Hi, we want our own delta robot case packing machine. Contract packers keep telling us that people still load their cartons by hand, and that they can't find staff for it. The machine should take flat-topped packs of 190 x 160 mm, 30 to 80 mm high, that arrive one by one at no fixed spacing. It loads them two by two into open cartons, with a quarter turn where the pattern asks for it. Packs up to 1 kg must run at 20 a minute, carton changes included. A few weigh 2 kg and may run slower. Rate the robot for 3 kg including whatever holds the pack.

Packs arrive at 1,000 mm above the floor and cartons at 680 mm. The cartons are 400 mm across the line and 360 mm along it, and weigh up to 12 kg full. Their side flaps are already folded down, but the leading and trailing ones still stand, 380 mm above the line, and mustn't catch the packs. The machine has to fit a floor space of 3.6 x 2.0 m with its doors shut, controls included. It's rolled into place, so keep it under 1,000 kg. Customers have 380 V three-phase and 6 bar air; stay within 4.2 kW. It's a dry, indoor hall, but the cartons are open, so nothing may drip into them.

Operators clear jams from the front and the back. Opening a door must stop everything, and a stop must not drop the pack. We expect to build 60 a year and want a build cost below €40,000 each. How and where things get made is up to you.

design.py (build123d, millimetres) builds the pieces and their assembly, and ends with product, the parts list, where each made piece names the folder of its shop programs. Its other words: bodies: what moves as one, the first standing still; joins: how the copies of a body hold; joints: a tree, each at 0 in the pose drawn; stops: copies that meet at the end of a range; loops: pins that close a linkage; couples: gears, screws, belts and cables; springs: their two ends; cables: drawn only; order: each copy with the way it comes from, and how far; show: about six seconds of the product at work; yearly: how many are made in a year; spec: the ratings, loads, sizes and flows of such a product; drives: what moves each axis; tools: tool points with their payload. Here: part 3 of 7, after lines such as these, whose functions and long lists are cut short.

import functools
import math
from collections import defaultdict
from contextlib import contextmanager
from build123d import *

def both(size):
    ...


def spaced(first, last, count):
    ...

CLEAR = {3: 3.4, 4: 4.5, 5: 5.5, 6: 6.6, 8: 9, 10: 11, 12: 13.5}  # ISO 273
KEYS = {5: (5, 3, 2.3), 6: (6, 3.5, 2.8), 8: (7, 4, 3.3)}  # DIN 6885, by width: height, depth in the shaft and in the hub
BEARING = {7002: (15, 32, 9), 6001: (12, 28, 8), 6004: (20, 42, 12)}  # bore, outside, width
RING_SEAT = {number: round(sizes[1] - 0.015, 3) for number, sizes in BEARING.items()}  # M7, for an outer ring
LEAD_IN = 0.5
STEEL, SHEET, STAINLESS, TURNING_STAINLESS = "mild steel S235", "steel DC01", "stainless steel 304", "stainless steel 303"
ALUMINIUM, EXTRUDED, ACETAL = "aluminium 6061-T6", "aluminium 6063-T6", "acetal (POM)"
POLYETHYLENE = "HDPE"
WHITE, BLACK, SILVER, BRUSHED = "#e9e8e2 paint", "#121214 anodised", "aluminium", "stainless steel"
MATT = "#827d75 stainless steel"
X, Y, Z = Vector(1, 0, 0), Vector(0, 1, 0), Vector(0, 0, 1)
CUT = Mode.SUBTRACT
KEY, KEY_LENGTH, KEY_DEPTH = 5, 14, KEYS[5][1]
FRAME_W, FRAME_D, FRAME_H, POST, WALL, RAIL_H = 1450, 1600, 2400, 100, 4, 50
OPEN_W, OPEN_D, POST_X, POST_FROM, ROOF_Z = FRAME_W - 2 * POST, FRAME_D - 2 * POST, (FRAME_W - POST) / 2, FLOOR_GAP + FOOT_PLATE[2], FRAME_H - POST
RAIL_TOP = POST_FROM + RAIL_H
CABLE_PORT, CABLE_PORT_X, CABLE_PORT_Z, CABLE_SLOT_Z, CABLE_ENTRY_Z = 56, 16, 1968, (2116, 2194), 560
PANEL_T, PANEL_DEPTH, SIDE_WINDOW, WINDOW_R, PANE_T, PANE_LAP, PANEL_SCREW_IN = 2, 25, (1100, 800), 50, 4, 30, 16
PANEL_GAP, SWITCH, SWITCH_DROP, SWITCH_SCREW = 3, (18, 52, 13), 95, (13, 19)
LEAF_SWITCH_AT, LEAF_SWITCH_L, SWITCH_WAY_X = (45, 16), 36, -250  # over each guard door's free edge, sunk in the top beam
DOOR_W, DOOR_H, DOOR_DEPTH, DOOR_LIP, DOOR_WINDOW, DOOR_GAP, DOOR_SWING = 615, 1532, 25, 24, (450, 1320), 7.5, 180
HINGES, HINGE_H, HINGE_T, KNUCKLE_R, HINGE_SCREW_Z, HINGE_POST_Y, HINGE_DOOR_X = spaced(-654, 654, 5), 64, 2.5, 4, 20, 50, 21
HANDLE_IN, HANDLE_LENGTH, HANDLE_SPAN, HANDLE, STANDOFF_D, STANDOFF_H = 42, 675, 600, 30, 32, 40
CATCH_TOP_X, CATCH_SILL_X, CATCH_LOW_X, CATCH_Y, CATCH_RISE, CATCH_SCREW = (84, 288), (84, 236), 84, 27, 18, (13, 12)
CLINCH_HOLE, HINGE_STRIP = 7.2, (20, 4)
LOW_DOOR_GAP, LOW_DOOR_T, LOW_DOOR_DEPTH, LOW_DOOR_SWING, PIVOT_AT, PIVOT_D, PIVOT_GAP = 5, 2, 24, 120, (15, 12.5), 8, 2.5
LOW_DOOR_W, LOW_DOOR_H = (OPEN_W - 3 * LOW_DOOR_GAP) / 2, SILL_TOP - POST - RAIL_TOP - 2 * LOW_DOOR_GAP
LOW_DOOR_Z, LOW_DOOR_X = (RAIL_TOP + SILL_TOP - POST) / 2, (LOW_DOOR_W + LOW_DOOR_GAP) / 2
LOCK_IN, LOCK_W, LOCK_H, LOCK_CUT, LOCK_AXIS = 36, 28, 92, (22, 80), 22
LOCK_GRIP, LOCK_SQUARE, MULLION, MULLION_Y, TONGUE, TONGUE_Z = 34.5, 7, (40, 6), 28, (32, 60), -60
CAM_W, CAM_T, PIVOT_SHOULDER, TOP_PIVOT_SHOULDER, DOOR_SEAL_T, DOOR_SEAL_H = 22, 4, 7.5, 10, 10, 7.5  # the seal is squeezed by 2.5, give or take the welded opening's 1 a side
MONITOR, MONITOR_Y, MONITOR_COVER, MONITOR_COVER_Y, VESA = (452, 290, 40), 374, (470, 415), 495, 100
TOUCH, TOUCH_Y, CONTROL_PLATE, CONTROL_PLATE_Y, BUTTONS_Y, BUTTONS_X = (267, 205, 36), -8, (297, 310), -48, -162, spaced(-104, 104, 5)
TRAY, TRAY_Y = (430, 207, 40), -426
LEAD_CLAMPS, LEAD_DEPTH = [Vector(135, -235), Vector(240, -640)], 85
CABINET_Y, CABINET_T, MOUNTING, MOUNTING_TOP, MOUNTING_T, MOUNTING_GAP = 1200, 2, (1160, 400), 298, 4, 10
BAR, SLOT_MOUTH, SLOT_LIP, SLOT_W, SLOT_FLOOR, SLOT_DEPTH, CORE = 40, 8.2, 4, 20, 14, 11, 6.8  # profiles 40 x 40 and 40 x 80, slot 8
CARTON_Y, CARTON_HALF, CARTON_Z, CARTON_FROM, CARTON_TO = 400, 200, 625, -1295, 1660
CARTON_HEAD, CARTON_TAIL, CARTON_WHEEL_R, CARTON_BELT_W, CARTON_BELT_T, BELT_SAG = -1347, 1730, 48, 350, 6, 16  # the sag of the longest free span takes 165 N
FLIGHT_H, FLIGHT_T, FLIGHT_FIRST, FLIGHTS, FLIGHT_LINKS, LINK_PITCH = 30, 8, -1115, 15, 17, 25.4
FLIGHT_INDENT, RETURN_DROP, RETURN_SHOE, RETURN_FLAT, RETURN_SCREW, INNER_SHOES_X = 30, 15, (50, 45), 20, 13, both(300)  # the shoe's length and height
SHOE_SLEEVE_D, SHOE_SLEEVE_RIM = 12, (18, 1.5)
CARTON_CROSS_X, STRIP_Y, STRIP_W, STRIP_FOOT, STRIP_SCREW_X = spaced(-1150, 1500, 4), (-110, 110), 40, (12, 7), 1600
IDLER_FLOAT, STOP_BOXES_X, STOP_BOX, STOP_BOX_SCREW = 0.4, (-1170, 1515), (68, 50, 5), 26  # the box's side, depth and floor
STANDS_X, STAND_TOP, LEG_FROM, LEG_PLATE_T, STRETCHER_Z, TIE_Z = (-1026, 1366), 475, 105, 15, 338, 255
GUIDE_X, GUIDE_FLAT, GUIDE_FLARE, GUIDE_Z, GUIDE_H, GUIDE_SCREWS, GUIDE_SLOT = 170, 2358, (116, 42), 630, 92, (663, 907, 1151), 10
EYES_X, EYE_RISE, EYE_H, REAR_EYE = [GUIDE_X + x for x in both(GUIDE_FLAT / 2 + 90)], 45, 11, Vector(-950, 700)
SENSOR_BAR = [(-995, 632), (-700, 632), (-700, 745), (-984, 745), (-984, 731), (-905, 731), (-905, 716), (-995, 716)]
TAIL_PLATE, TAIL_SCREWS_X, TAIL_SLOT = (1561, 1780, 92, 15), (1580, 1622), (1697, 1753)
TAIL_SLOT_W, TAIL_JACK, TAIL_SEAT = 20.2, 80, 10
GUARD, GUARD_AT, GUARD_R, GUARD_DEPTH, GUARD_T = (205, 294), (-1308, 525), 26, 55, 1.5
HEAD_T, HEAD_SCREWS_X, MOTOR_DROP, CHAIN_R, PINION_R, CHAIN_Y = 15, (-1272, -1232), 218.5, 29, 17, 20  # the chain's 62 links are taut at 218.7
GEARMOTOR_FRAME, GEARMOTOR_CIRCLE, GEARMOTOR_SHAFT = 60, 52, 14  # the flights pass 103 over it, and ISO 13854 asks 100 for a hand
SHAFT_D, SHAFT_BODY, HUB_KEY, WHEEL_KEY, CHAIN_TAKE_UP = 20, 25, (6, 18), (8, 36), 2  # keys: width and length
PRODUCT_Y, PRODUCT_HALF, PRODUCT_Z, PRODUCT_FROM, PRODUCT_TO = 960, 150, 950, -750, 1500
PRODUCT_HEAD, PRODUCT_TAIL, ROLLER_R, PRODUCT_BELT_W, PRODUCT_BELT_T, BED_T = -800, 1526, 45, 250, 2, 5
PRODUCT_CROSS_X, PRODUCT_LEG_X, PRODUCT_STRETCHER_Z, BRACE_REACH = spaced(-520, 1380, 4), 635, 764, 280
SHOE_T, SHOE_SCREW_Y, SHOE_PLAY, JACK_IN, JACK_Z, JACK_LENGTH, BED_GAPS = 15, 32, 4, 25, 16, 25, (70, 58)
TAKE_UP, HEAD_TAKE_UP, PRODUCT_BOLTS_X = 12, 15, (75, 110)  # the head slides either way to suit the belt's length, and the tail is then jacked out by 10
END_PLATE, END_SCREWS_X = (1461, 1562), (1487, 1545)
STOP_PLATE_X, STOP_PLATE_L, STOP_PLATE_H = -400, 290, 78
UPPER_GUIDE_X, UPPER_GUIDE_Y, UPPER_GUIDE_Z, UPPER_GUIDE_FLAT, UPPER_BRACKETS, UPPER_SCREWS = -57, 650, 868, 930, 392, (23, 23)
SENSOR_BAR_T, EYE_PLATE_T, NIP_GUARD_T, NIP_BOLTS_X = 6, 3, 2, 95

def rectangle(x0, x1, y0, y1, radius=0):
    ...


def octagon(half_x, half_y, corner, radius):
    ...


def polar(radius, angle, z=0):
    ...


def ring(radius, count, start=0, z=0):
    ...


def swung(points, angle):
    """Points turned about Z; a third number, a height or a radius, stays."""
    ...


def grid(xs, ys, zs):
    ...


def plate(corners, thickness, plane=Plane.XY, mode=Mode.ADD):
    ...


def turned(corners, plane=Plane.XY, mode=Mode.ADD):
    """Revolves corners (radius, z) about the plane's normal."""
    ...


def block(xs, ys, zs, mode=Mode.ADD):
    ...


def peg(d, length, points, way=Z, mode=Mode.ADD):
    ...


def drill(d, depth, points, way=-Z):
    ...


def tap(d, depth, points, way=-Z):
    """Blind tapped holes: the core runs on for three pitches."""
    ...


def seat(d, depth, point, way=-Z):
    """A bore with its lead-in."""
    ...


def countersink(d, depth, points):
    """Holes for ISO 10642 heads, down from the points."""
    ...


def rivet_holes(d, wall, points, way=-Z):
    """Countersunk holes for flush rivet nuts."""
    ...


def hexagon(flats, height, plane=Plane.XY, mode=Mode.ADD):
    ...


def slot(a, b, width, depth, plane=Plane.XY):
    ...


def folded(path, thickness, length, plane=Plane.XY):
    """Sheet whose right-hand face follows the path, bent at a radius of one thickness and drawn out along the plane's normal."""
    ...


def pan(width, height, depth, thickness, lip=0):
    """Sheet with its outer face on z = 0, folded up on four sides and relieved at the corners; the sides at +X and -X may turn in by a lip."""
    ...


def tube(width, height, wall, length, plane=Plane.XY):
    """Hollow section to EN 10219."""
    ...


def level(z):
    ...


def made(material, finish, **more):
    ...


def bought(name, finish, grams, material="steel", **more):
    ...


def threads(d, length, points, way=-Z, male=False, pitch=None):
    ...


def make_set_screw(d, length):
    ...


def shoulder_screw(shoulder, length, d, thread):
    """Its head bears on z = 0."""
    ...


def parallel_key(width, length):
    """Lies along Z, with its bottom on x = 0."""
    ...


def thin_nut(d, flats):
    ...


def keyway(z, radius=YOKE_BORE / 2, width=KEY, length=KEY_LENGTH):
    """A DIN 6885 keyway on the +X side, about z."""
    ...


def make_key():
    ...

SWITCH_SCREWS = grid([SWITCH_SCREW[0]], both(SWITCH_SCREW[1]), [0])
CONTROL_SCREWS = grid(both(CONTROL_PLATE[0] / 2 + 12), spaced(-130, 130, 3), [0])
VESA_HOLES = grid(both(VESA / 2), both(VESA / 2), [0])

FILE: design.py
@bought("vision monitor 19 inch, 24 V 25 W, VESA 100", "black plastic", 3200, "plastic", threads=threads(4, 8, [p + Z * MONITOR[2] for p in VESA_HOLES]))
def make_monitor():
    with BuildPart() as monitor:
        plate(rectangle(*both(MONITOR[0] / 2), *both(MONITOR[1] / 2), 4), MONITOR[2])
        block(both(MONITOR[0] / 2 - 16), both(MONITOR[1] / 2 - 16), (0, 1), CUT)
        drill(4, 8, [p + Z * MONITOR[2] for p in VESA_HOLES])
    return monitor.part


TOUCH_SCREWS = grid(both(TOUCH[0] / 2 + 6), both(TOUCH[1] / 2 - 25), [0])


@made(STAINLESS, BRUSHED)
def make_control_plate():
    """Screwed to the outside of the door."""
    y = TOUCH_Y - CONTROL_PLATE_Y
    with BuildPart() as face:
        plate(rectangle(*both(CONTROL_PLATE[0] / 2 + 22), *both(CONTROL_PLATE[1] / 2 + 15), 6), PANEL_T)
        plate(rectangle(*both(TOUCH[0] / 2 + 0.5), y - TOUCH[1] / 2 - 0.5, y + TOUCH[1] / 2 + 0.5), PANEL_T, mode=CUT)
        drill(22.3, PANEL_T, grid(BUTTONS_X, [BUTTONS_Y - CONTROL_PLATE_Y], [0]), Z)  # IEC 60947-5-1
        drill(CLEAR[4], PANEL_T, CONTROL_SCREWS + [p + Y * y for p in TOUCH_SCREWS], Z)
    return face.part


@bought("touch screen 10 inch, 24 V 10 W, IP65", "#33363f plastic", 1100, "plastic")
def make_touch_screen():
    with BuildPart() as screen:
        plate(rectangle(*both(TOUCH[0] / 2 + 12), *both(TOUCH[1] / 2 + 8), 5), 5, level(-5))
        block(both(TOUCH[0] / 2), both(TOUCH[1] / 2), (0, TOUCH[2]))
        block(both(110), both(68), (-5, -4), CUT)
        drill(CLEAR[4], 5, TOUCH_SCREWS)
    return screen.part


def panel_switch(head_d, head_h):
    with BuildPart() as switch:
        turned([(0, -head_h), (head_d / 2, -head_h, 3), (head_d / 2, 9 - head_h), (14, 9 - head_h), (14, 0), (11, 0), (11, PANEL_T + 10), (0, PANEL_T + 10)])
        block(both(7.5), both(7.5), (PANEL_T + 10, 45))
    return switch.part


BUTTON_THREAD = threads(22, PANEL_T + 10, [(0, 0, 0)], Z, male=True, pitch=1)


@bought("panel nut M22x1", "black plastic", 3, "plastic", threads=threads(22, 4, [(0, 0, 4)], pitch=1))
def make_button_nut():
    return thin_nut(22, 27)


@bought("push button 22 mm with lamp, 24 V 6 A", "#2b6b3a plastic", 45, "plastic", threads=BUTTON_THREAD)
def make_panel_button():
    return panel_switch(29, 13)


@bought("emergency stop button 22 mm, two NC contacts, 24 V 6 A", "#c0281e plastic", 70, "plastic", threads=BUTTON_THREAD)
def make_stop_button():
    return panel_switch(40, 30)


@made(SHEET, WHITE)
def make_keyboard_tray():
    with BuildPart() as tray:
        pan(*TRAY, PANEL_T)
        for x in both(115):
            slot((x - 12, TRAY[1] / 2 - 28), (x + 12, TRAY[1] / 2 - 28), 20, PANEL_T)
    return tray.part


@bought("cable clamp on a pillar, M4", "black plastic", 12, "nylon", threads=threads(4, 12, [(0, 0, 0)], Z))
def make_lead_clamp():
    top = LEAD_DEPTH - PANEL_T
    with BuildPart() as clamp:
        peg(12, top - 8, [(0, 0, 0)])
        plate(rectangle(-9, 9, top - 10, top + 16, 4), 6, Plane.XZ.offset(-3))
        for d, z in ((12.4, top), (5.4, top + 10)):
            drill(d, 6, [(0, 3, z)], -Y)
        drill(4, 12, [(0, 0, 0)], Z)
    return clamp.part


HINGE = "cranked stainless hinge 64 mm, opening 180 degrees"
POST_LEAF_HOLES, DOOR_LEAF_HOLES = grid([HINGE_T - KNUCKLE_R], [HINGE_POST_Y], both(HINGE_SCREW_Z)), grid([HINGE_DOOR_X], [KNUCKLE_R + DOOR_DEPTH + HINGE_T], both(HINGE_SCREW_Z))

@bought(HINGE, "#8a8884 paint", 70, "stainless steel")
def make_post_leaf():
    """Z is the pin, X points along the shut door and Y inward."""
    half = HINGE_H / 2
    with BuildPart() as leaf:
        block((-KNUCKLE_R, HINGE_T - KNUCKLE_R), (0, HINGE_POST_Y + 10), both(half))
        peg(2 * KNUCKLE_R, HINGE_H, [(0, 0, -half)])
        drill(2 * KNUCKLE_R + 0.4, half, [(0, 0, half / 2)])
        peg(4, HINGE_H, [(0, 0, -half)])
        drill(CLEAR[4], HINGE_T, POST_LEAF_HOLES, -X)
    return leaf.part


@bought(HINGE, "#8a8884 paint", 70, "stainless steel")
def make_door_leaf():
    half, edge, back = HINGE_H / 2, DOOR_GAP - KNUCKLE_R, KNUCKLE_R + DOOR_DEPTH
    with BuildPart() as leaf:
        plate([(edge - HINGE_T, KNUCKLE_R + 1), (edge, KNUCKLE_R + 1), (edge, back), (HINGE_DOOR_X + 11, back), (HINGE_DOOR_X + 11, back + HINGE_T), (edge - HINGE_T, back + HINGE_T)], HINGE_H, level(-half))
        block((edge - HINGE_T, edge), (0, KNUCKLE_R + 1), both(half / 2 - 0.1))
        peg(2 * KNUCKLE_R - 0.2, half - 0.2, [(0, 0, 0.1 - half / 2)])
        drill(4.1, HINGE_H, [(0, 0, half)])
        drill(CLEAR[4], HINGE_T, DOOR_LEAF_HOLES, -Y)
    return leaf.part


CATCH_HOLES = grid(both(CATCH_SCREW[0]), [CATCH_SCREW[1]], [2])


@bought("magnetic door catch, stainless, with floating magnet, 25 N", MATT, 24, "stainless steel")
def make_door_catch():
    """Stands on z = 0, with its magnet's face on y = 0."""
    with BuildPart() as catch:
        block(both(20), (3, 20), (0, 2))
        plate([(-20, 0), (20, 0), (20, 3), (0, CATCH_RISE + 14, 6), (-20, 3)], 2, Plane.XZ.offset(-5))
        peg(13, 3, [(0, 0, CATCH_RISE)], Y)
        drill(CLEAR[4], 2, CATCH_HOLES)
    return catch.part


def strike_stud(shank):
    with BuildPart() as strike:
        turned([(0, 0), (5, 0), (5, CATCH_Y - PANEL_T - 0.5), (4.5, CATCH_Y - PANEL_T), (0, CATCH_Y - PANEL_T)])
        if shank:
            peg(shank, PANEL_T, [(0, 0, 0)], -Z)
    return strike.part


@bought(f"self-clinching steel stud 10 x {CATCH_Y - PANEL_T}, knurled shank, for a hole of {CLINCH_HOLE}", "zinc steel", 16)
def make_catch_strike():
    return strike_stud(CLINCH_HOLE + 0.04)


@bought(f"weld stud ISO 13918 UD 10 x {CATCH_Y - PANEL_T}", WHITE, 15)
def make_lower_strike():
    return strike_stud(0)


def switch_case():
    """Its active face is x = 0; the slots bring switch and magnet level."""
    width, length, height = SWITCH
    with BuildPart() as case:
        plate(rectangle(0, width, *both(length / 2), 2), height)
        for point in SWITCH_SCREWS:
            slot(point - Y * 2, point + Y * 2, CLEAR[4], height)
    return case.part


@bought("coded magnetic door switch, two channels, side-sensing, on within 8 mm, off from 18 mm, 24 V 0.1 A", "black plastic", 25, "plastic")
def make_door_switch():
    return switch_case()


@bought("coded actuator magnet", "black plastic", 25, "plastic")
def make_door_magnet():
    return switch_case()


@bought("coded RFID safety switch M16x1, flush in steel, two channels, on within 4 mm, off from 12 mm, with lead, 24 V 0.03 A", "white plastic", 30, "plastic", threads=threads(16, LEAF_SWITCH_L, [(0, 0, 0)], male=True, pitch=1))
def make_frame_switch():  # it drops out while the door's edge is still half inside the frame
    with BuildPart() as switch:
        peg(16, LEAF_SWITCH_L, [(0, 0, 0)], -Z)
        hexagon(17, 1.5)
    return switch.part


@bought("coded RFID actuator M12x1", "white plastic", 3, "plastic", threads=threads(12, 10, [(0, 0, 0)], male=True, pitch=1))
def make_door_tag():
    with BuildPart() as tag:
        turned([(0, -10), (6, -10), (6, 0), (8, 0), (7.5, 0.8), (0, 0.8)])
    return tag.part


@bought("sensor lock nut M12x1", "white plastic", 1, "plastic", threads=threads(12, 4, [(0, 0, 4)], pitch=1))
def make_tag_nut():
    return thin_nut(12, 17)


def port_grommet(bore):
    r = CABLE_PORT / 2
    with BuildPart() as grommet:
        turned([(bore / 2, 0), (bore / 2, 3), (r + 3, 3, 1), (r + 3, 0), (r, 0), (r, -WALL), (r + 0.6, -WALL), (r - 1, -WALL - 3), (r - 3, -WALL - 3), (r - 3, 0)])
    return grommet.part


@bought(f"rubber grommet for a hole of {CABLE_PORT}", "black rubber", 20, "rubber")
def make_port_grommet():
    return port_grommet(18)


@bought(f"blind rubber grommet for a hole of {CABLE_PORT}", "black rubber", 20, "rubber")
def make_blind_grommet():
    return port_grommet(0)


@bought("self-adhesive cable tie mount 20 x 20", "black plastic", 1.5, "nylon")
def make_tie_mount():
    with BuildPart() as mount:
        plate(rectangle(*both(10), *both(10), 2), 2)
        block(both(4), both(4), (2, 5))
        block(both(2.5), both(4), (2, 3.6), CUT)
    return mount.part


HANDLE_NUTS = grid([0], both(HANDLE_SPAN / 2), [HANDLE / 2])


@made(EXTRUDED, SILVER)
def make_handle_bar():
    with BuildPart() as bar:
        tube(HANDLE, HANDLE, 3, HANDLE_LENGTH, Plane.XZ.offset(-HANDLE_LENGTH / 2))
        rivet_holes(6, 3, HANDLE_NUTS)
    return bar.part


@bought(f"tube plug {HANDLE} x {HANDLE}, ribbed", "grey plastic", 6, "plastic")
def make_handle_plug():
    with BuildPart() as plug:
        plate(rectangle(*both(HANDLE / 2), *both(HANDLE / 2), 4.5), 2)
        plate(rectangle(*both(HANDLE / 2 - 3), *both(HANDLE / 2 - 3), 1.5), 12, level(-12))
    return plug.part


@made(ALUMINIUM, BLACK)
def make_handle_standoff():
    with BuildPart() as standoff:
        turned(rectangle(CLEAR[6] / 2, STANDOFF_D / 2, 0, STANDOFF_H))
    return standoff.part


def pivot_door(width, height, hand, lock, depth=LOW_DOOR_DEPTH):
    """A door that turns on two shoulder screws; lock: the lock's place, if it has one."""
    with BuildPart() as door:
        pan(width, height, depth, LOW_DOOR_T)
        drill(PIVOT_D + 0.3, height, [(hand * (width / 2 - PIVOT_AT[0]), height / 2, PIVOT_AT[1])], -Y)
        if lock:
            plate(rectangle(lock.X - LOCK_CUT[0] / 2, lock.X + LOCK_CUT[0] / 2, lock.Y - LOCK_CUT[1] / 2, lock.Y + LOCK_CUT[1] / 2, 2), LOW_DOOR_T, mode=CUT)
    return door.part


LOW_LOCK = Vector(LOW_DOOR_W / 2 - LOCK_IN, 0)


def low_strike(hand):
    return Vector(hand * (CATCH_LOW_X - LOW_DOOR_X), RAIL_TOP + CATCH_RISE - LOW_DOOR_Z)


@made(SHEET, WHITE)
def make_lower_left_door():
    return pivot_door(LOW_DOOR_W, LOW_DOOR_H, 1, None, LOW_DOOR_DEPTH + 1)


@made(SHEET, WHITE)
def make_door_tongue():  # on the left door, it lies behind the right one
    with BuildPart() as tongue:
        plate(rectangle(*both(TONGUE[0] / 2), *both(TONGUE[1] / 2), 4), LOW_DOOR_T)
    return tongue.part


@made(SHEET, WHITE)
def make_lower_right_door():
    return pivot_door(LOW_DOOR_W, LOW_DOOR_H, -1, LOW_LOCK)


@bought(f"self-adhesive door seal {DOOR_SEAL_T} x {DOOR_SEAL_H}, soft closed-cell EPDM sponge with a sliding skin, joined into a frame", "black rubber", 25, "foam")
def make_door_seal():  # round the flanges of a cabinet door, with the pivots toward +X; in the middle the two doors' seals share the gap
    x, y, back = LOW_DOOR_W / 2, LOW_DOOR_H / 2, level(LOW_DOOR_DEPTH - DOOR_SEAL_T)
    with BuildPart() as seal:
        plate(rectangle(-x - DOOR_SEAL_H / 2, x + DOOR_SEAL_H, *both(y + DOOR_SEAL_H)), DOOR_SEAL_T, back)
        plate(rectangle(*both(x), *both(y)), DOOR_SEAL_T, back, CUT)
        for end in both(1):
            drill(16, DOOR_SEAL_H, [(x - PIVOT_AT[0], end * y, PIVOT_AT[1])], Y * end)
    return seal.part


@bought(f"stepped pivot screw 8 x {PIVOT_SHOULDER}, thread M6 x 12", BRUSHED, 10, threads=threads(6, 12, [(0, 0, -PIVOT_SHOULDER)], male=True))
def make_door_pivot():
    """Its head keeps the door's lower flange down on the washers."""
    return shoulder_screw(PIVOT_D, PIVOT_SHOULDER, 6, 12)


@bought(f"stepped pivot screw 8 x {TOP_PIVOT_SHOULDER}, thread M6 x 12", BRUSHED, 12, threads=threads(6, 12, [(0, 0, -TOP_PIVOT_SHOULDER)], male=True))
def make_top_door_pivot():
    """Its head stands well clear of the door's upper flange, whatever the height of the welded opening."""
    return shoulder_screw(PIVOT_D, TOP_PIVOT_SHOULDER, 6, 12)


@bought("shoulder screw ISO 7379 8 x 16, M6", BRUSHED, 14, threads=threads(6, 11, [(0, 0, -16)], male=True))
def make_pivot_screw():
    return shoulder_screw(PIVOT_D, 16, 6, 11)


@made(ACETAL, "white plastic")
def make_pivot_washer():
    with BuildPart() as washer:
        turned(rectangle(PIVOT_D / 2 + 0.1, 8, 0, PIVOT_GAP))
    return washer.part


LOCK = "flush cabinet lock with swing handle and cam"


@bought(LOCK, "chrome", 110, "zinc", threads=threads(4, 8, [(0, -LOCK_AXIS, 14)]))
def make_lock_case():
    with BuildPart() as case:
        plate(rectangle(*both(LOCK_W / 2), *both(LOCK_H / 2), LOCK_W / 2), 4, level(-4))
        plate(rectangle(*both(LOCK_CUT[0] / 2 - 0.2), *both(LOCK_CUT[1] / 2 - 0.2), 2), 14)
        drill(10.1, 18, [(0, LOCK_AXIS, 14)])
        drill(4, 8, [(0, -LOCK_AXIS, 14)])
        peg(13, 2, [(0, -30, -6)])
    return case.part


@bought(LOCK, BRUSHED, 50, "zinc", threads=threads(5, 12, [(0, 0, LOCK_GRIP + CAM_T - 0.2)]))
def make_lock_handle():
    with BuildPart() as handle:
        plate(rectangle(-8, 8, -40, 10, 7), 4, level(-8.1))
        peg(10, LOCK_GRIP + 4.1, [(0, 0, -4.1)])
        plate(rectangle(*both(LOCK_SQUARE / 2), *both(LOCK_SQUARE / 2), 1), CAM_T - 0.2, level(LOCK_GRIP))
        peg(14, 2, [(0, 0, 14.1)])
        drill(5, 12, [(0, 0, LOCK_GRIP + CAM_T - 0.2)])
    return handle.part


@made(STEEL, "zinc steel")
def make_lock_cam():
    with BuildPart() as cam:
        plate(rectangle(-CAM_W / 2, LOCK_IN + 26, *both(CAM_W / 2), 5), CAM_T)
        plate(rectangle(*both(LOCK_SQUARE / 2 + 0.15), *both(LOCK_SQUARE / 2 + 0.15), 1), CAM_T, mode=CUT)
    return cam.part


@made(ALUMINIUM, SILVER)
def make_spacer():
    with BuildPart() as spacer:
        turned(rectangle(CLEAR[5] / 2, 6, 0, MOUNTING_GAP))
    return spacer.part


@made(SHEET, "zinc steel")
def make_lock_clamp():
    with BuildPart() as clamp:
        folded([(LOCK_W / 2 + 2, LOW_DOOR_T), (LOCK_W / 2 + 2, 16), (-LOCK_W / 2 - 2, 16), (-LOCK_W / 2 - 2, LOW_DOOR_T)], 1.5, 24, Plane.XZ.offset(-12))
        drill(CLEAR[4], 2, [(0, 0, 16)])
    return clamp.part


# ---------------------------------------------------------------- Slotted profiles: along Z from 0, the wide way along X
def profile_section(cells):
    """The outline with its slots, the cores' places, and the hollow of a double profile."""
    half, cores = BAR / 2, [BAR * (k - (cells - 1) / 2) for k in range(cells)]
    side = [(SLOT_MOUTH / 2, 0), (SLOT_MOUTH / 2, SLOT_LIP), (SLOT_W / 2, SLOT_LIP), (SLOT_W / 2, SLOT_DEPTH - 3), (SLOT_FLOOR / 2, SLOT_DEPTH)]
    groove = [(-x, depth) for x, depth in side] + side[::-1]
    corners = []
    for angle, along, out in ((0, cores, half), (90, [0], half * cells), (180, cores, half), (270, [0], half * cells)):
        corners += swung([(x + dx, depth - out) for x in along for dx, depth in groove] + [(along[-1] + half, -out, 2.5)], angle)
    return corners, cores, octagon(7.5, 16, 2, 0) if cells > 1 else None


def profile(cells, length, tapped=()):
    """tapped: the ends (0, 1) at which the cores are tapped M8."""
    corners, cores, hollow = profile_section(cells)
    plate(corners, length)
    drill(CORE, length, grid(cores, [0], [0]), Z)
    if hollow:
        plate(hollow, length, mode=CUT)
    for end in tapped:
        drill(8, 25, grid(cores, [0], [length * end]), Z * (1 - 2 * end))


def bolt_ways(points, way, depth):
    """Holes for M8 screws whose heads pass the lips and bear on the slot's floor."""
    drill(CLEAR[8], depth, points, way)
    drill(SLOT_FLOOR, SLOT_LIP, points, way)


def tie_bar(cells, length):
    with BuildPart() as bar:
        profile(cells, length, (0, 1))
    return bar.part


def slot_nut(d):
    """Its face under the lips is z = 0; the slot runs along X."""
    with BuildPart() as slider:
        plate([(-6, -6), (6, -6), (9, -3), (9, 0), (-9, 0), (-9, -3)], 20, Plane.YZ.offset(-10))
        block(both(10), both(SLOT_MOUTH / 2 - 0.05), (0, 3))
        drill(d, 9, [(0, 0, 3)])
    return slider.part


@bought("slot nut M8 for slot 8", "zinc steel", 15, threads=threads(8, 9, [(0, 0, 3)]))
def make_slot_nut():
    return slot_nut(8)


@bought("slot nut M5 for slot 8", "zinc steel", 17, threads=threads(5, 9, [(0, 0, 3)]))
def make_small_slot_nut():
    return slot_nut(5)


# ---------------------------------------------------------------- Carton conveyor
CARTON_OUT, CARTON_IN, SLOTS = CARTON_HALF + BAR / 2, CARTON_HALF - BAR / 2, both(BAR / 2)
LEG_LENGTH, STAND_GAP = STAND_TOP - BAR - LEG_FROM, STANDS_X[1] - STANDS_X[0] - 2 * BAR


def side_beam(length, crossings, hand, row):
    """X points up and hand * Y outward; the cross bars' screws lie in the slot at x = row."""
    profile(2, length)
    bolt_ways(grid([row], [hand * BAR / 2], crossings), Y * -hand, BAR)


@made(EXTRUDED, SILVER)
def make_carton_front_beam():
    with BuildPart() as beam:
        side_beam(CARTON_TO - CARTON_FROM, [x - CARTON_FROM for x in CARTON_CROSS_X], 1, -BAR / 2)
    return beam.part


@made(EXTRUDED, SILVER)
def make_carton_rear_beam():
    with BuildPart() as beam:
        side_beam(CARTON_TO - CARTON_FROM, [x - CARTON_FROM for x in CARTON_CROSS_X], -1, -BAR / 2)
    return beam.part


@made(EXTRUDED, SILVER)
def make_carton_cross_bar():
    return tie_bar(1, 2 * CARTON_IN)


STRIP_FROM, STRIP_TO, STRIP_T = CARTON_HEAD + 70, CARTON_TAIL - 90, CARTON_WHEEL_R - BAR


@made(EXTRUDED, SILVER)
def make_carrier_rail():
    """X points up. Two of them lie on the cross bars and carry the wear strips: a carton of 15 kg sinks 0.2."""
    screws_at = grid([BAR / 2], [0], [x - STRIP_FROM for x in CARTON_CROSS_X])
    with BuildPart() as rail:
        profile(1, STRIP_TO - STRIP_FROM)
        drill(CLEAR[5], BAR, screws_at, -X)
        drill(SLOT_FLOOR, SLOT_LIP, screws_at, -X)
        drill(5, BAR, [(BAR / 2, 0, STRIP_SCREW_X - STRIP_FROM)], -X)
    return rail.part


def strip_section():
    neck, (width, depth) = SLOT_MOUTH / 2 - 0.1, STRIP_FOOT
    side = [(width / 2, -depth), (width / 2, -SLOT_LIP - 0.2), (neck, -SLOT_LIP - 0.2), (neck, 0), (STRIP_W / 2, 0), (STRIP_W / 2, STRIP_T)]
    return side + [(-y, z) for y, z in side[::-1]]


@made(POLYETHYLENE, "white plastic")
def make_wear_strip():
    """Its foot slides in the rail's slot, and one screw holds the end that the belt comes from, so it grows freely when warm."""
    with BuildPart() as strip:
        plate(strip_section(), STRIP_TO - STRIP_FROM, Plane.YZ.offset(STRIP_FROM))
        countersink(5, STRIP_T + STRIP_FOOT[1], [(STRIP_SCREW_X, 0, STRIP_T)])
    return strip.part


RETURN_LEDGE = CARTON_IN - CARTON_BELT_W / 2 + FLIGHT_INDENT - 5
RETURN_SHOES_X, RETURN_SCREWS = sorted(STANDS_X + INNER_SHOES_X), grid(both(RETURN_SCREW), [-BAR - RETURN_SHOE[1]], [-BAR / 2])


@made(POLYETHYLENE, "black plastic")
def make_return_shoe():
    """Under a beam whose outside is z = 0, with Y up from its middle. The ledge carries the return strand's edge, 5 clear of the flights."""
    half, bottom, top = RETURN_SHOE[0] / 2, -BAR - RETURN_SHOE[1], -CARTON_WHEEL_R - CARTON_BELT_T - RETURN_DROP
    ramp = [(half, bottom, 3), (half, top - 6, 4), (RETURN_FLAT / 2, top, 20)]
    with BuildPart() as shoe:
        plate(rectangle(-half, half, bottom, -BAR, 3), BAR, level(-BAR))
        plate(ramp + [(-x, y, r) for x, y, r in ramp[::-1]], RETURN_LEDGE, level(-BAR - RETURN_LEDGE))
        drill(SHOE_SLEEVE_D + 0.2, RETURN_SHOE[1], RETURN_SCREWS, Y)
    return shoe.part


@bought(f"flanged steel spacer sleeve for M8, {SHOE_SLEEVE_D} x {RETURN_SHOE[1]}", "zinc steel", 22)
def make_shoe_sleeve():  # it takes the screw's preload off the plastic
    r, (rim, thickness) = SHOE_SLEEVE_D / 2, SHOE_SLEEVE_RIM
    with BuildPart() as sleeve:
        turned([(4.2, -RETURN_SHOE[1]), (r, -RETURN_SHOE[1]), (r, 0), (rim / 2, 0), (rim / 2, thickness), (4.2, thickness)])
    return sleeve.part


STOP_BOX_SCREWS = grid(both(STOP_BOX_SCREW), [BAR / 2], [STOP_BOX[2]])


@bought("emergency stop station: mushroom button with two NC contacts in a box with cable gland, IP65, 24 V 6 A", "#c0281e plastic", 190, "plastic")
def make_stop_station():  # behind each end of the carton belt
    side, depth, floor = STOP_BOX
    with BuildPart() as box:
        plate(rectangle(*both(side / 2), *both(side / 2), 5), depth)
        turned([(0, depth), (14, depth), (14, depth + 21), (20, depth + 21), (20, depth + 30, 3), (0, depth + 30)])
        drill(CLEAR[5], floor, STOP_BOX_SCREWS)
        drill(11, depth - floor, STOP_BOX_SCREWS, Z)
    return box.part


@made(EXTRUDED, SILVER)
def make_stand_leg():
    """The stretcher's screws come from +X, the tie's from +Y or -Y; the holes for the tie's heads are on both sides, so that one leg serves all four corners."""
    with BuildPart() as leg:
        profile(2, LEG_LENGTH, (0, 1))
        bolt_ways(grid([BAR], [0], [STRETCHER_Z - LEG_FROM + z for z in SLOTS]), -X, 2 * BAR)
        for side in both(1):
            bolt_ways(grid(SLOTS, [side * BAR / 2], [TIE_Z - LEG_FROM]), Y * -side, BAR)
    return leg.part


@made(EXTRUDED, SILVER)
def make_stand_top():
    with BuildPart() as bar:
        profile(2, 2 * CARTON_OUT)
        bolt_ways(grid(SLOTS, [BAR / 2], [BAR / 2, 2 * CARTON_OUT - BAR / 2]), -Y, BAR)
    return bar.part


@made(EXTRUDED, SILVER)
def make_stand_tie():
    return tie_bar(2, 2 * CARTON_IN)


@made(EXTRUDED, SILVER)
def make_stand_stretcher():
    return tie_bar(2, STAND_GAP)


def end_cap(cells):
    with BuildPart() as lid:
        plate(rectangle(*both(cells * BAR / 2), *both(BAR / 2), 2.5), 3)
        peg(CORE + 0.08, 8, grid(profile_section(cells)[1], [0], [-8]))
    return lid.part


@bought("end cap for profile 40 x 80", "#a4a6ab plastic", 10, "plastic")
def make_wide_end_cap():
    return end_cap(2)


@bought("end cap for profile 40 x 40", "black plastic", 5, "plastic")
def make_end_cap():
    return end_cap(1)


@made(ALUMINIUM, SILVER)
def make_leg_plate():
    with BuildPart() as foot:
        plate(rectangle(*both(BAR), *both(BAR / 2), 2.5), LEG_PLATE_T)
        drill(12, LEG_PLATE_T, [(0, 0, 0)], Z)
        drill(CLEAR[8], LEG_PLATE_T, grid(SLOTS, [0], [0]), Z)
        drill(15, 9, grid(SLOTS, [0], [0]), Z)
    return foot.part


STAND_FOOT = "swivel foot M12, 80 across, 5 kN"


@bought(STAND_FOOT, "black plastic", 60, "nylon")
def make_stand_foot():
    with BuildPart() as foot:
        turned([(0, 0), (40, 0), (40, 6, 2), (22, 27, 4), (0, 27)])
    return foot.part


@bought(STAND_FOOT, "zinc steel", 100, threads=threads(12, 85, [(0, 0, 120)], male=True))
def make_stand_spindle():
    with BuildPart() as spindle:
        hexagon(17, 8, level(27))
        peg(12, 85, [(0, 0, 35)])
    return spindle.part


BRACKET_T, BRACKET_FOOT = 3, 70


@made(STAINLESS, MATT)
def make_stand_bracket():
    """Its inner face is y = 0, and the foot turns in toward +Y."""
    with BuildPart() as bracket:
        folded([(-BRACKET_T, GUIDE_Z - 2 - STAND_TOP), (-BRACKET_T, 0), (BRACKET_FOOT + 15, 0)], BRACKET_T, 2 * BAR, Plane.YZ.offset(-BAR))
        drill(CLEAR[8], BRACKET_T, grid(SLOTS, [0], [CARTON_Z - BAR / 2 - STAND_TOP]), -Y)
        drill(CLEAR[8], BRACKET_T, grid(SLOTS, [BRACKET_FOOT], [0]), Z)
    return bracket.part


def flared_guide(flat, height):
    """Its working face is y = 0, and its ends flare toward -Y."""
    x, (run, out) = flat / 2, GUIDE_FLARE
    with BuildPart() as guide:
        folded([(x + run, -out), (x, 0), (-x, 0), (-x - run, -out)], 2, height)
        fillet([e for e in guide.edges().filter_by(GeomType.LINE) if abs(e.center().X) > x + run - 2 and e.length < 3], 8)
    return guide.part


GUIDE_HOLES = grid([side * x for side in both(1) for x in GUIDE_SCREWS], [-2], [CARTON_Z + BAR / 2 - GUIDE_Z])
EYE_SCREWS = grid(both(12.7), [0], [0])


@made(STAINLESS, MATT)
def make_carton_guide():
    with BuildPart() as guide:
        add(flared_guide(GUIDE_FLAT, GUIDE_H))
        for hole in GUIDE_HOLES:
            slot((hole.X, hole.Z), (hole.X, hole.Z + GUIDE_SLOT), CLEAR[8], 2, Plane.XZ)
    return guide.part


@bought("photoelectric sensor in a flat housing, red light, PNP, 24 V 30 mA, with mounting plate", "black plastic", 30, "plastic")
def make_photocell():
    """Screwed to the face y = 0 from -Y; it looks along +Y, above its screws."""
    with BuildPart() as cell:
        block(both(19), (-EYE_PLATE_T, 0), (-8, EYE_RISE))
        block(both(19), (-22, 0), (EYE_RISE, EYE_RISE + EYE_H))
        drill(CLEAR[5], EYE_PLATE_T, EYE_SCREWS, -Y)
    return cell.part


SENSOR_BAR_Y = CARTON_Y + CARTON_OUT + 2 + SENSOR_BAR_T
BAR_BOLTS = grid([GUIDE_X - x for x in GUIDE_SCREWS[1:]], [CARTON_Z + BAR / 2], [0])


@made(STEEL, "black paint")
def make_sensor_bar():
    """Behind the rear guide; Y is up from the floor."""
    with BuildPart() as bar:
        plate([(*corner, 2) for corner in SENSOR_BAR], SENSOR_BAR_T)
        drill(CLEAR[8], SENSOR_BAR_T, BAR_BOLTS, Z)
        drill(5, SENSOR_BAR_T, [REAR_EYE + p for p in EYE_SCREWS], Z)
    return bar.part


@bought("laser carton sensor M18, red spot, PNP, 24 V 30 mA, with M5 stud", "#e0305a plastic", 40, "plastic", threads=threads(5, 9, [(0, 0, 0)], male=True))
def make_station_sensor():
    with BuildPart() as sensor:
        turned([(0, -9), (2.5, -9), (2.5, 0), (11, 0), (11, 26), (9, 30), (0, 30)])
    return sensor.part


def wide_holes(xs, z=0):
    return grid(xs, SLOTS, [z])


@made(ALUMINIUM, SILVER)
def make_tail_plate():
    """X runs along the conveyor; z = 0 lies on the beam. The axle's end slides in the slot, and its jack screw is turned through the nose."""
    start, end, height, thickness = TAIL_PLATE
    with BuildPart() as tail:
        plate([(start, -height / 2, 2), (end, -height / 2, height / 2), (end, height / 2, height / 2), (start, height / 2, 2)], thickness)
        slot(*[(x, 0) for x in TAIL_SLOT], TAIL_SLOT_W, thickness)
        drill(8.5, end - TAIL_SLOT[1], [(end, 0, thickness / 2)], -X)
        drill(CLEAR[8], thickness, wide_holes(TAIL_SCREWS_X), Z)
        drill(15, thickness - TAIL_SEAT, wide_holes(TAIL_SCREWS_X, thickness))
    return tail.part


@bought(f"socket set screw DIN 913 M8 x {TAIL_JACK}, with locking patch", "zinc steel", 24, threads=threads(8, TAIL_JACK, [(0, 0, 0)], male=True))
def make_tail_jack_screw():
    return make_set_screw(8, TAIL_JACK)


def head_plate(corners, bolts_x):
    """From the drive shaft; the bearing goes in from the beam's side, z = 0."""
    plate(corners, HEAD_T)
    seat(RING_SEAT[6004], BEARING[6004][2], (0, 0, 0), Z)
    drill(36, HEAD_T, [(0, 0, 0)], Z)
    drill(CLEAR[8], HEAD_T, wide_holes(bolts_x), Z)


HEAD_BOLTS_X = [x - CARTON_HEAD for x in HEAD_SCREWS_X]
GUARD_MIDDLE = Vector(GUARD_AT[0] - CARTON_HEAD, GUARD_AT[1] - CARTON_Z)
MOTOR_BOLTS = [p - Y * MOTOR_DROP for p in ring(GEARMOTOR_CIRCLE / 2, 4, 45)]


def guard_outline(inset):
    x, y = GUARD[0] / 2 - inset, GUARD[1] / 2 - inset
    return rectangle(GUARD_MIDDLE.X - x, GUARD_MIDDLE.X + x, GUARD_MIDDLE.Y - y, GUARD_MIDDLE.Y + y, GUARD_R - inset)


@made(ALUMINIUM, SILVER)
def make_motor_plate():
    with BuildPart() as head:
        head_plate(guard_outline(GUARD_T + 0.2), HEAD_BOLTS_X)
        drill(36, HEAD_T, [(0, -MOTOR_DROP, 0)], Z)
        for bolt in MOTOR_BOLTS:
            slot(*[bolt + Y * y for y in both(CHAIN_TAKE_UP)], CLEAR[5], HEAD_T)
        for side in both(1):
            tap(5, 10, [GUARD_MIDDLE + Vector(side * (GUARD[0] / 2 - GUARD_T - 0.2), -30, HEAD_T / 2)], X * -side)
    return head.part


ENCODER_SCREWS, WORM_BOLTS = ring(27, 2, 90), ring(34, 4, 45)


def round_head_plate(bolts_x):
    head_plate([(-46, -46, 46), (bolts_x[1] + 18, -46, 2), (bolts_x[1] + 18, 46, 2), (-46, 46, 46)], bolts_x)


@made(ALUMINIUM, SILVER)
def make_carton_head_plate():
    with BuildPart() as head:
        round_head_plate(HEAD_BOLTS_X)
    return head.part


@made(ALUMINIUM, SILVER)
def make_head_plate():  # the product belt's
    with BuildPart() as head:
        round_head_plate(PRODUCT_BOLTS_X)
        drill(6, HEAD_T, WORM_BOLTS, Z)
        drill(4, HEAD_T, ENCODER_SCREWS, Z)
    return head.part


@made(STAINLESS, MATT)
def make_guard_face():
    with BuildPart() as face:
        plate(guard_outline(0), GUARD_T)
    return face.part


@made(STAINLESS, MATT)
def make_guard_band():
    with BuildPart() as band:
        plate(guard_outline(0), GUARD_DEPTH)
        plate(guard_outline(GUARD_T), GUARD_DEPTH, mode=CUT)
        block((GUARD_MIDDLE.X - 0.25, GUARD_MIDDLE.X + 0.25), (GUARD_MIDDLE.Y, -GUARD[1]), (0, GUARD_DEPTH), CUT)  # the seam
        drill(CLEAR[5], GUARD[0], [GUARD_MIDDLE + Vector(GUARD[0] / 2, -30, HEAD_T / 2)], -X)
    return band.part


def drive_shaft(half, stub, keys):
    """Along Z, from the conveyor's middle; the driven stub is at +Z. keys: (z, radius, width, length)."""
    r, back = SHAFT_D / 2, half + stub[0]
    turned([(0, -back), (r - 1, -back), (r, 1 - back), (r, -half), (SHAFT_BODY / 2, -half), (SHAFT_BODY / 2, half), (r, half), (r, half + stub[1] - 1), (r - 1, half + stub[1]), (0, half + stub[1])])
    for key in keys:
        keyway(*key)


SPROCKETS_Y, CHAIN_Z, BELT_HUB, CHAIN_HUB = (-130, 0, 130), CARTON_OUT + HEAD_T + CHAIN_Y, (-12, 28), (-17.5, 2.5)
CARTON_KEYS = [(y + sum(BELT_HUB) / 2, SHAFT_BODY / 2, *WHEEL_KEY) for y in SPROCKETS_Y] + [(CHAIN_Z + sum(CHAIN_HUB) / 2, SHAFT_D / 2, *HUB_KEY)]


@made("steel C45", "steel")
def make_carton_shaft():
    with BuildPart() as shaft:
        drive_shaft(CARTON_OUT, (14, 48), CARTON_KEYS)
    return shaft.part


@bought("parallel key DIN 6885 A 6 x 6 x 18", "steel", 5)
def make_hub_key():
    return parallel_key(*HUB_KEY)


@bought("parallel key DIN 6885 A 8 x 7 x 36", "steel", 15)
def make_wheel_key():
    return parallel_key(*WHEEL_KEY)


def hub_keyway(bore, width, screw_z, screw=6):
    """On the +X side, with a set screw over the key."""
    block((0, bore / 2 + KEYS[width][2]), both(width / 2 + 0.01), both(100), CUT)
    drill(screw, bore, [(0, 0, screw_z)], X)


def sprocket(radius, teeth, width, bore, key, hub_d, hub, screw_z, screw=6):
    """hub: from and to along Z."""
    with BuildPart() as wheel:
        peg(2 * radius, width, [(0, 0, -width / 2)])
        drill(math.pi * radius / teeth, width, ring(radius, teeth, 0, width / 2))
        peg(hub_d, hub[1] - hub[0], [(0, 0, hub[0])])
        drill(bore + 0.02, 100, [(0, 0, 50)])
        hub_keyway(bore, key, screw_z, screw)
    return wheel.part


@bought("modular belt sprocket, 12 teeth, pitch 25.4, bore 25 with keyway and threaded insert", "white plastic", 140, "acetal", threads=threads(6, 6, [(22, 0, 19)], -X))
def make_belt_sprocket():
    return sprocket(CARTON_WHEEL_R, 12, 24, SHAFT_BODY, WHEEL_KEY[0], 44, BELT_HUB, 19)


@bought("chain sprocket 06B, 20 teeth, bore 20 with keyway", "blackened steel", 190, threads=threads(6, 6, [(19, 0, -10)], -X))
def make_chain_sprocket():
    return sprocket(CHAIN_R, 20, 5, SHAFT_D, HUB_KEY[0], 38, CHAIN_HUB, -10)


@bought(f"chain sprocket 06B, 12 teeth, bore {GEARMOTOR_SHAFT} with keyway", "blackened steel", 70, threads=threads(5, 4, [(13.5, 0, -10)], -X))
def make_chain_pinion():
    return sprocket(PINION_R, 12, 5, GEARMOTOR_SHAFT, KEY, 27, CHAIN_HUB, -10, 5)


def band(radius, thickness, span, width):
    """A closed belt round two wheels, the second at +X."""
    with BuildPart() as belt:
        for r, mode in ((radius + thickness, Mode.ADD), (radius, CUT)):
            plate(rectangle(-r, span + r, -r, r, r), width, level(-width / 2), mode)
    return belt.part


@bought("roller chain 06B-1, 62 links with connecting link", "blackened steel", 240)
def make_drive_chain():
    leaves, face = math.degrees(math.acos((CHAIN_R - PINION_R) / MOTOR_DROP)), level(-5.5)
    with BuildPart() as chain:
        with BuildSketch(face):
            for over, mode in ((6, Mode.ADD), (0, CUT)):
                large, small = ([centre + polar(r + over, angle) for angle in both(leaves)] for centre, r in ((Vector(), CHAIN_R), (X * MOTOR_DROP, PINION_R)))
                with BuildLine():
                    ThreePointArc(large[0], (-CHAIN_R - over, 0), large[1])
                    Line(large[1], small[1])
                    ThreePointArc(small[1], (MOTOR_DROP + PINION_R + over, 0), small[0])
                    Line(small[0], large[0])
                make_face(mode=mode)
        extrude(amount=11)
    return chain.part


CARTON_MOTOR = f"planetary geared motor 200 W, permanent magnet, frame {GEARMOTOR_FRAME}, 220 V three-phase 1.2 A, 25:1, 120 rpm, 15.4 N m, output bearings for 1200 N radial"


@bought(CARTON_MOTOR, "dark grey paint", 2000, threads=threads(5, 12, ring(GEARMOTOR_CIRCLE / 2, 4, 45)))
def make_gearmotor_case():
    half = GEARMOTOR_FRAME / 2
    with BuildPart() as case:
        peg(GEARMOTOR_FRAME - 0.2, 65, [(0, 0, -65)])
        plate(rectangle(-half, half, -half, half, 6), 125, level(-190))
        block((half - 2, half + 18), both(12), (-140, -110))
        drill(GEARMOTOR_SHAFT + 0.06, 50, [(0, 0, 0)])
        drill(5, 12, ring(GEARMOTOR_CIRCLE / 2, 4, 45))
    return case.part


@bought(CARTON_MOTOR, "steel", 110)
def make_gearmotor_shaft():
    with BuildPart() as shaft:
        peg(GEARMOTOR_SHAFT, 88, [(0, 0, -49.9)])
        add(Pos(GEARMOTOR_SHAFT / 2 - KEY_DEPTH, 0, HEAD_T + CHAIN_Y + sum(CHAIN_HUB) / 2) * make_key())
    return shaft.part

def nip_guard(radius, hole, take_up=None):
    """On a beam's inner face, it shuts the side of the belt's loop round a wheel; take_up: the ends of the wheel's travel."""
    with BuildPart() as shield:
        plate([(-radius, -radius, radius), (radius / 2, -radius, 20), (radius, 2 - BAR, 20), (NIP_BOLTS_X + 15, 2 - BAR, 4), (NIP_BOLTS_X + 15, BAR - 2, 4), (radius, BAR - 2, 20), (radius / 2, radius, 20), (-radius, radius, radius)], NIP_GUARD_T)
        if take_up:
            slot(*[(x, 0) for x in take_up], hole, NIP_GUARD_T)
        else:
            drill(hole, NIP_GUARD_T, [(0, 0, 0)], Z)
        drill(CLEAR[8], NIP_GUARD_T, wide_holes([NIP_BOLTS_X]), Z)
    return shield.part


@made(STAINLESS, MATT)
def make_carton_nip_guard():
    return nip_guard(CARTON_WHEEL_R - 1, 28)


@made(STAINLESS, MATT)
def make_tail_nip_guard():
    return nip_guard(CARTON_WHEEL_R - 1, 28, [CARTON_TAIL - x for x in TAIL_SLOT])


@made(STAINLESS, MATT)
def make_product_nip_guard():
    return nip_guard(ROLLER_R - 1, 48, both(HEAD_TAKE_UP))


def idler(radius, width):
    with BuildPart() as roller:
        turned([(18, -width / 2), (radius - 1, -width / 2), (radius, 1 - width / 2), (radius, width / 2 - 1), (radius - 1, width / 2), (18, width / 2)])
        for end in both(1):
            seat(RING_SEAT[6004], BEARING[6004][2], (0, 0, end * width / 2), Z * -end)
    return roller.part


def axle(half):
    with BuildPart() as shaft:
        turned([(0, -half), (SHAFT_D / 2 - 1, -half), (SHAFT_D / 2, 1 - half), (SHAFT_D / 2, half - 1), (SHAFT_D / 2 - 1, half), (0, half)])
        for end in both(1):
            tap(8, 18, [(0, 0, end * half)], Z * -end)
    return shaft.part


@made(ALUMINIUM, SILVER)
def make_carton_idler():
    return idler(CARTON_WHEEL_R, CARTON_BELT_W)


@made("steel C45", "steel")
def make_carton_axle():
    """A jack screw runs across each end, and bears on the inner end of the tail plate's slot."""
    r, half = SHAFT_D / 2, CARTON_OUT + TAIL_PLATE[3] + 3
    with BuildPart() as shaft:
        turned([(0, -half), (r - 1, -half), (r, 1 - half), (r, half - 1), (r - 1, half), (0, half)])
        drill(8, SHAFT_D, grid([r], [0], both(CARTON_OUT + TAIL_PLATE[3] / 2)), -X)
    return shaft.part


@made(ALUMINIUM, SILVER)
def make_axle_spacer():
    with BuildPart() as spacer:
        turned(rectangle(SHAFT_D / 2 + 0.1, 13, 0, CARTON_OUT - (CARTON_BELT_W + IDLER_FLOAT) / 2))
    return spacer.part


@bought(f"modular plastic belt, {FLIGHTS * FLIGHT_LINKS} links of {LINK_PITCH}, {CARTON_BELT_W} wide, with {FLIGHTS} flights {FLIGHT_H} high, indented {FLIGHT_INDENT}", "#dfe2ee plastic", 13000, "acetal")
def make_carton_belt():
    """From the drive shaft, with Y up. The return strand sags between its shoes; a whole spare link hangs 82 deep in the longest span, where nothing lies under it."""
    span, inner, outer, half = CARTON_TAIL - CARTON_HEAD, CARTON_WHEEL_R, CARTON_WHEEL_R + CARTON_BELT_T, CARTON_BELT_W / 2
    rests = [(0, 0)] + [(x - CARTON_HEAD + dx, RETURN_DROP) for x in RETURN_SHOES_X for dx in both(RETURN_FLAT / 2)] + [(span, 0)]
    bays = list(zip(rests, rests[1:]))
    longest = max(b[0] - a[0] for a, b in bays)

    def sag(x):
        (x0, drop0), (x1, drop1) = next(bay for bay in bays if x <= bay[1][0])
        return drop0 + (drop1 - drop0) * (x - x0) / (x1 - x0) + 4 * BELT_SAG * (x - x0) * (x1 - x) / longest**2

    along = [FLIGHT_FIRST - CARTON_HEAD + k * FLIGHT_LINKS * LINK_PITCH for k in range(FLIGHTS)]
    hinges = [LINK_PITCH * (k + 0.5) for k in range(int(span / LINK_PITCH))]
    back = [min(2 * span + math.pi * (inner + outer) / 2 - x, span) for x in along if x > span]
    with BuildPart() as belt:
        with BuildSketch(level(-half)):
            for r, mode in ((outer, Mode.ADD), (inner, CUT)):
                with BuildLine():
                    ThreePointArc((0, -r), (-r, 0), (0, r))
                    Line((0, r), (span, r))
                    ThreePointArc((span, r), (span + r, 0), (span, -r))
                    for k, (a, b) in enumerate(bays):
                        start, middle, end = [(x, -r - sag(x)) for x in spaced(a[0], b[0], 3)]
                        Line(start, end) if k % 2 else ThreePointArc(start, middle, end)
                make_face(mode=mode)
            with Locations(*[(x, outer) for x in hinges], *[(x, -outer - sag(x)) for x in hinges]):
                Rectangle(2, 3, mode=CUT)  # the links' hinges
        extrude(amount=CARTON_BELT_W)
        with BuildSketch(level(FLIGHT_INDENT - half)):
            with Locations(*[(x, outer + FLIGHT_H / 2 - 2) for x in along if x < span], *[(x, 2 - outer - sag(x) - FLIGHT_H / 2) for x in back]):
                Rectangle(FLIGHT_T, FLIGHT_H + 4)
        extrude(amount=CARTON_BELT_W - 2 * FLIGHT_INDENT)
    return belt.part


# ---------------------------------------------------------------- Product conveyor
PRODUCT_OUT, PRODUCT_IN = PRODUCT_HALF + BAR / 2, PRODUCT_HALF - BAR / 2
PRODUCT_LEG_FROM = RAIL_TOP + SHOE_T


def product_beam(hand):
    with BuildPart() as beam:
        side_beam(PRODUCT_TO - PRODUCT_FROM, [x - PRODUCT_FROM for x in PRODUCT_CROSS_X], hand, BAR / 2)
        bolt_ways(grid([BAR], [0], [x + dx - PRODUCT_FROM for x in both(PRODUCT_LEG_X) for dx in SLOTS]), -X, 2 * BAR)
    return beam.part


@made(EXTRUDED, SILVER)
def make_product_front_beam():
    return product_beam(1)


@made(EXTRUDED, SILVER)
def make_product_rear_beam():
    return product_beam(-1)


@made(EXTRUDED, SILVER)
def make_product_cross_bar():
    return tie_bar(1, 2 * PRODUCT_IN)


@made(EXTRUDED, SILVER)
def make_product_leg():
    with BuildPart() as leg:
        profile(2, PRODUCT_Z - BAR - PRODUCT_LEG_FROM, (0, 1))
        bolt_ways(grid([BAR], [0], [PRODUCT_STRETCHER_Z - PRODUCT_LEG_FROM + z for z in SLOTS]), -X, 2 * BAR)
    return leg.part


@made(EXTRUDED, SILVER)
def make_product_stretcher():
    return tie_bar(2, 2 * (PRODUCT_LEG_X - BAR))


SHOE_BOLTS = grid([POST_X - PRODUCT_LEG_X], both(SHOE_SCREW_Y), [0])


@made(ALUMINIUM, SILVER)
def make_leg_shoe():
    with BuildPart() as shoe:
        plate(rectangle(-BAR, BAR + 20, *both(SHOE_SCREW_Y + 14), 4), SHOE_T)
        drill(CLEAR[8], SHOE_T, grid(SLOTS, [0], [0]), Z)
        for bolt in SHOE_BOLTS:  # the slots take up the welded frame's tolerance
            slot(*[bolt + X * x for x in both(SHOE_PLAY)], CLEAR[10], SHOE_T)
        drill(15, 9, grid(SLOTS, [0], [0]), Z)
    return shoe.part


BRACE_LENGTH, BRACE_SCREW = BRACE_REACH * math.sqrt(2), 50


@made(EXTRUDED, SILVER)
def make_brace():
    with BuildPart() as brace:
        profile(1, BRACE_LENGTH + 2 * BAR)
        plate([(-BAR, 2 * BAR), (BAR, 0), (BAR, BRACE_LENGTH + 2 * BAR), (-BAR, BRACE_LENGTH)], 2 * BAR, Plane.XZ.offset(-BAR), Mode.INTERSECT)
    return brace.part


LINK_SPAN = BRACE_SCREW / math.sqrt(2) + BAR / 2


@made(STAINLESS, MATT)
def make_brace_link():
    with BuildPart() as link:
        plate(rectangle(-15, LINK_SPAN + 15, -15, 15, 5), BRACKET_T)
        drill(CLEAR[8], BRACKET_T, grid([0, LINK_SPAN], [0], [0]), Z)
    return link.part


BED_SCREWS = grid(PRODUCT_CROSS_X, both(80), [BED_T])


@made(ALUMINIUM, SILVER)
def make_slider_bed():
    with BuildPart() as bed:
        plate(rectangle(PRODUCT_HEAD + BED_GAPS[0], PRODUCT_TAIL - BED_GAPS[1], *both(PRODUCT_IN - 2), 4), BED_T)
        countersink(5, BED_T, BED_SCREWS)
    return bed.part


@made(ALUMINIUM, SILVER)
def make_end_plate():
    with BuildPart() as end:
        plate([(END_PLATE[0], -BAR, 2), (END_PLATE[1], -BAR, BAR - 4), (END_PLATE[1], BAR, BAR - 4), (END_PLATE[0], BAR, 2)], 10)
        drill(CLEAR[8], 10, wide_holes(END_SCREWS_X), Z)
    return end.part


AXLE_BLOCK_T = PRODUCT_OUT - PRODUCT_BELT_W / 2


@made(ALUMINIUM, SILVER)
def make_axle_block():
    """z = 0 lies on the end plate, and the boss bears on the bearing's inner ring. Two jack screws push it off the beam's end, and stretch the belt by 0.4 %."""
    start, end = PRODUCT_TO + TAKE_UP, END_PLATE[1] - 4
    with BuildPart() as carrier:
        plate([(start, -34), (end, -34, 14), (end, 34, 14), (start, 34)], AXLE_BLOCK_T - 3)
        peg(26, AXLE_BLOCK_T, [(PRODUCT_TAIL, 0, 0)])
        seat(SHAFT_D, AXLE_BLOCK_T, (PRODUCT_TAIL, 0, AXLE_BLOCK_T))
        tap(8, 14, wide_holes(END_SCREWS_X[1:]), Z)
        drill(6, 16, grid([start], both(JACK_Z), [JACK_IN]), X)
        drill(CLEAR[6], end - start - 16, grid([end], both(JACK_Z), [JACK_IN]), -X)
    return carrier.part


@made(ALUMINIUM, SILVER)
def make_product_idler():
    return idler(ROLLER_R, PRODUCT_BELT_W)


@made("steel C45", "steel")
def make_product_axle():
    with BuildPart() as shaft:
        turned([(0, -PRODUCT_OUT), (SHAFT_D / 2 - 1, -PRODUCT_OUT), (SHAFT_D / 2, 1 - PRODUCT_OUT), (SHAFT_D / 2, PRODUCT_OUT - 1), (SHAFT_D / 2 - 1, PRODUCT_OUT), (0, PRODUCT_OUT)])
    return shaft.part


@made(ALUMINIUM, SILVER)
def make_drive_roller():
    """Crowned, to keep the belt on track."""
    half = PRODUCT_BELT_W / 2
    with BuildPart() as roller:
        turned([(SHAFT_BODY / 2, -half), (ROLLER_R - 0.5, -half), (ROLLER_R, -half / 2), (ROLLER_R, half / 2), (ROLLER_R - 0.5, half), (22, half), (22, half + 20), (SHAFT_BODY / 2, half + 20)])
        back, *_, shoulder, nose = roller.edges().filter_by(GeomType.CIRCLE).group_by(Axis.Z)
        chamfer([*back, shoulder.sort_by(SortBy.RADIUS)[-1], *nose], LEAD_IN)
        drill(8, 22, [(0, 0, half + 10)], X)
    return roller.part


WORM_AT = PRODUCT_OUT + HEAD_T
WORM_KEY = (WORM_AT + 73, SHAFT_D / 2, *HUB_KEY)


@made("steel C45", "steel")
def make_product_shaft():
    with BuildPart() as shaft:
        drive_shaft(PRODUCT_OUT, (50, 100), [WORM_KEY])
        block((SHAFT_BODY / 2 - 1, SHAFT_BODY), both(SHAFT_BODY), (PRODUCT_BELT_W / 2, PRODUCT_BELT_W / 2 + 20), CUT)  # for the roller's set screw
    return shaft.part


@bought(f"PU conveyor belt {PRODUCT_BELT_W} x {PRODUCT_BELT_T}, matt, closed by a spiral lace and its pin", "#2c2d33 plastic", 2900, "rubber")
def make_product_belt():
    return band(ROLLER_R, PRODUCT_BELT_T, PRODUCT_TAIL - PRODUCT_HEAD, PRODUCT_BELT_W)


PRODUCT_MOTOR = "hollow-shaft worm geared motor 120 W, 220 V three-phase 0.7 A, 15:1, 90 rpm, 10 N m"


@bought(PRODUCT_MOTOR, "#4a6fa5 paint", 4300)
def make_worm_case():
    with BuildPart() as case:
        peg(84, 8, [(0, 0, 0)])
        peg(50, 12, [(0, 0, 8)])
        plate(octagon(30, 30, 22, 2), 46, level(20))
        block((-8, 8), (-60, -30), (24, 62))
        peg(90, 170, [(0, -60, 55)], -Y)
        drill(30.06, 66, [(0, 0, 0)], Z)
        drill(CLEAR[6], 8, WORM_BOLTS, Z)
    return case.part


@bought(PRODUCT_MOTOR, "steel", 350, threads=threads(6, 6, [(19, 0, 75)], -X))
def make_worm_output():
    with BuildPart() as hollow:
        turned([(SHAFT_D / 2 + 0.01, 1), (15, 1), (15, 66.1), (19, 66.1), (19, 84), (SHAFT_D / 2 + 0.01, 84)])
        hub_keyway(SHAFT_D, HUB_KEY[0], 75)
    return hollow.part


ENCODER = "hollow-shaft belt tracking encoder with set screw collar, 2000 pulses, 24 V 60 mA"


@bought(ENCODER, "steel", 60, threads=threads(4, 6, [(16, 0, 30)], -X))
def make_encoder_hub():
    with BuildPart() as hub:
        turned([(SHAFT_D / 2 + 0.01, 0), (13, 0), (13, 26.1), (16, 26.1), (16, 34), (SHAFT_D / 2 + 0.01, 34)])
        drill(4, 16, [(0, 0, 30)], X)
    return hub.part


@bought(ENCODER, "black plastic", 90, "aluminium")
def make_belt_encoder():
    with BuildPart() as encoder:
        plate(rectangle(-10, 10, -33, 33, 4), 2)
        peg(44, 26, [(0, 0, 0)])
        drill(26.06, 26, [(0, 0, 0)], Z)
        drill(CLEAR[4], 2, ENCODER_SCREWS, Z)
    return encoder.part


STOP_PLATE_SCREWS = grid(both(100), [BAR / 2 + 2], [0])


@made(STAINLESS, MATT)
def make_product_guide():
    with BuildPart() as guide:
        folded([(0, STOP_PLATE_H), (0, 0), (BAR + 2, 0)], 2, STOP_PLATE_L, Plane.YZ.offset(-STOP_PLATE_L / 2))
        fillet(guide.edges().filter_by(Axis.Y).group_by(Axis.Z)[-1], 8)
        drill(CLEAR[8], 2, STOP_PLATE_SCREWS, Z)
    return guide.part


UPPER_HOLES = grid(both(UPPER_SCREWS[0]), [0], both(UPPER_SCREWS[1]))


@made(STAINLESS, "#aaa69f stainless steel")
def make_upper_guide():
    with BuildPart() as guide:
        add(flared_guide(UPPER_GUIDE_FLAT, GUIDE_H))
        drill(CLEAR[5], 2, [p + Vector(x, 0, GUIDE_H / 2) for x in both(UPPER_BRACKETS) for p in UPPER_HOLES], -Y)
    return guide.part
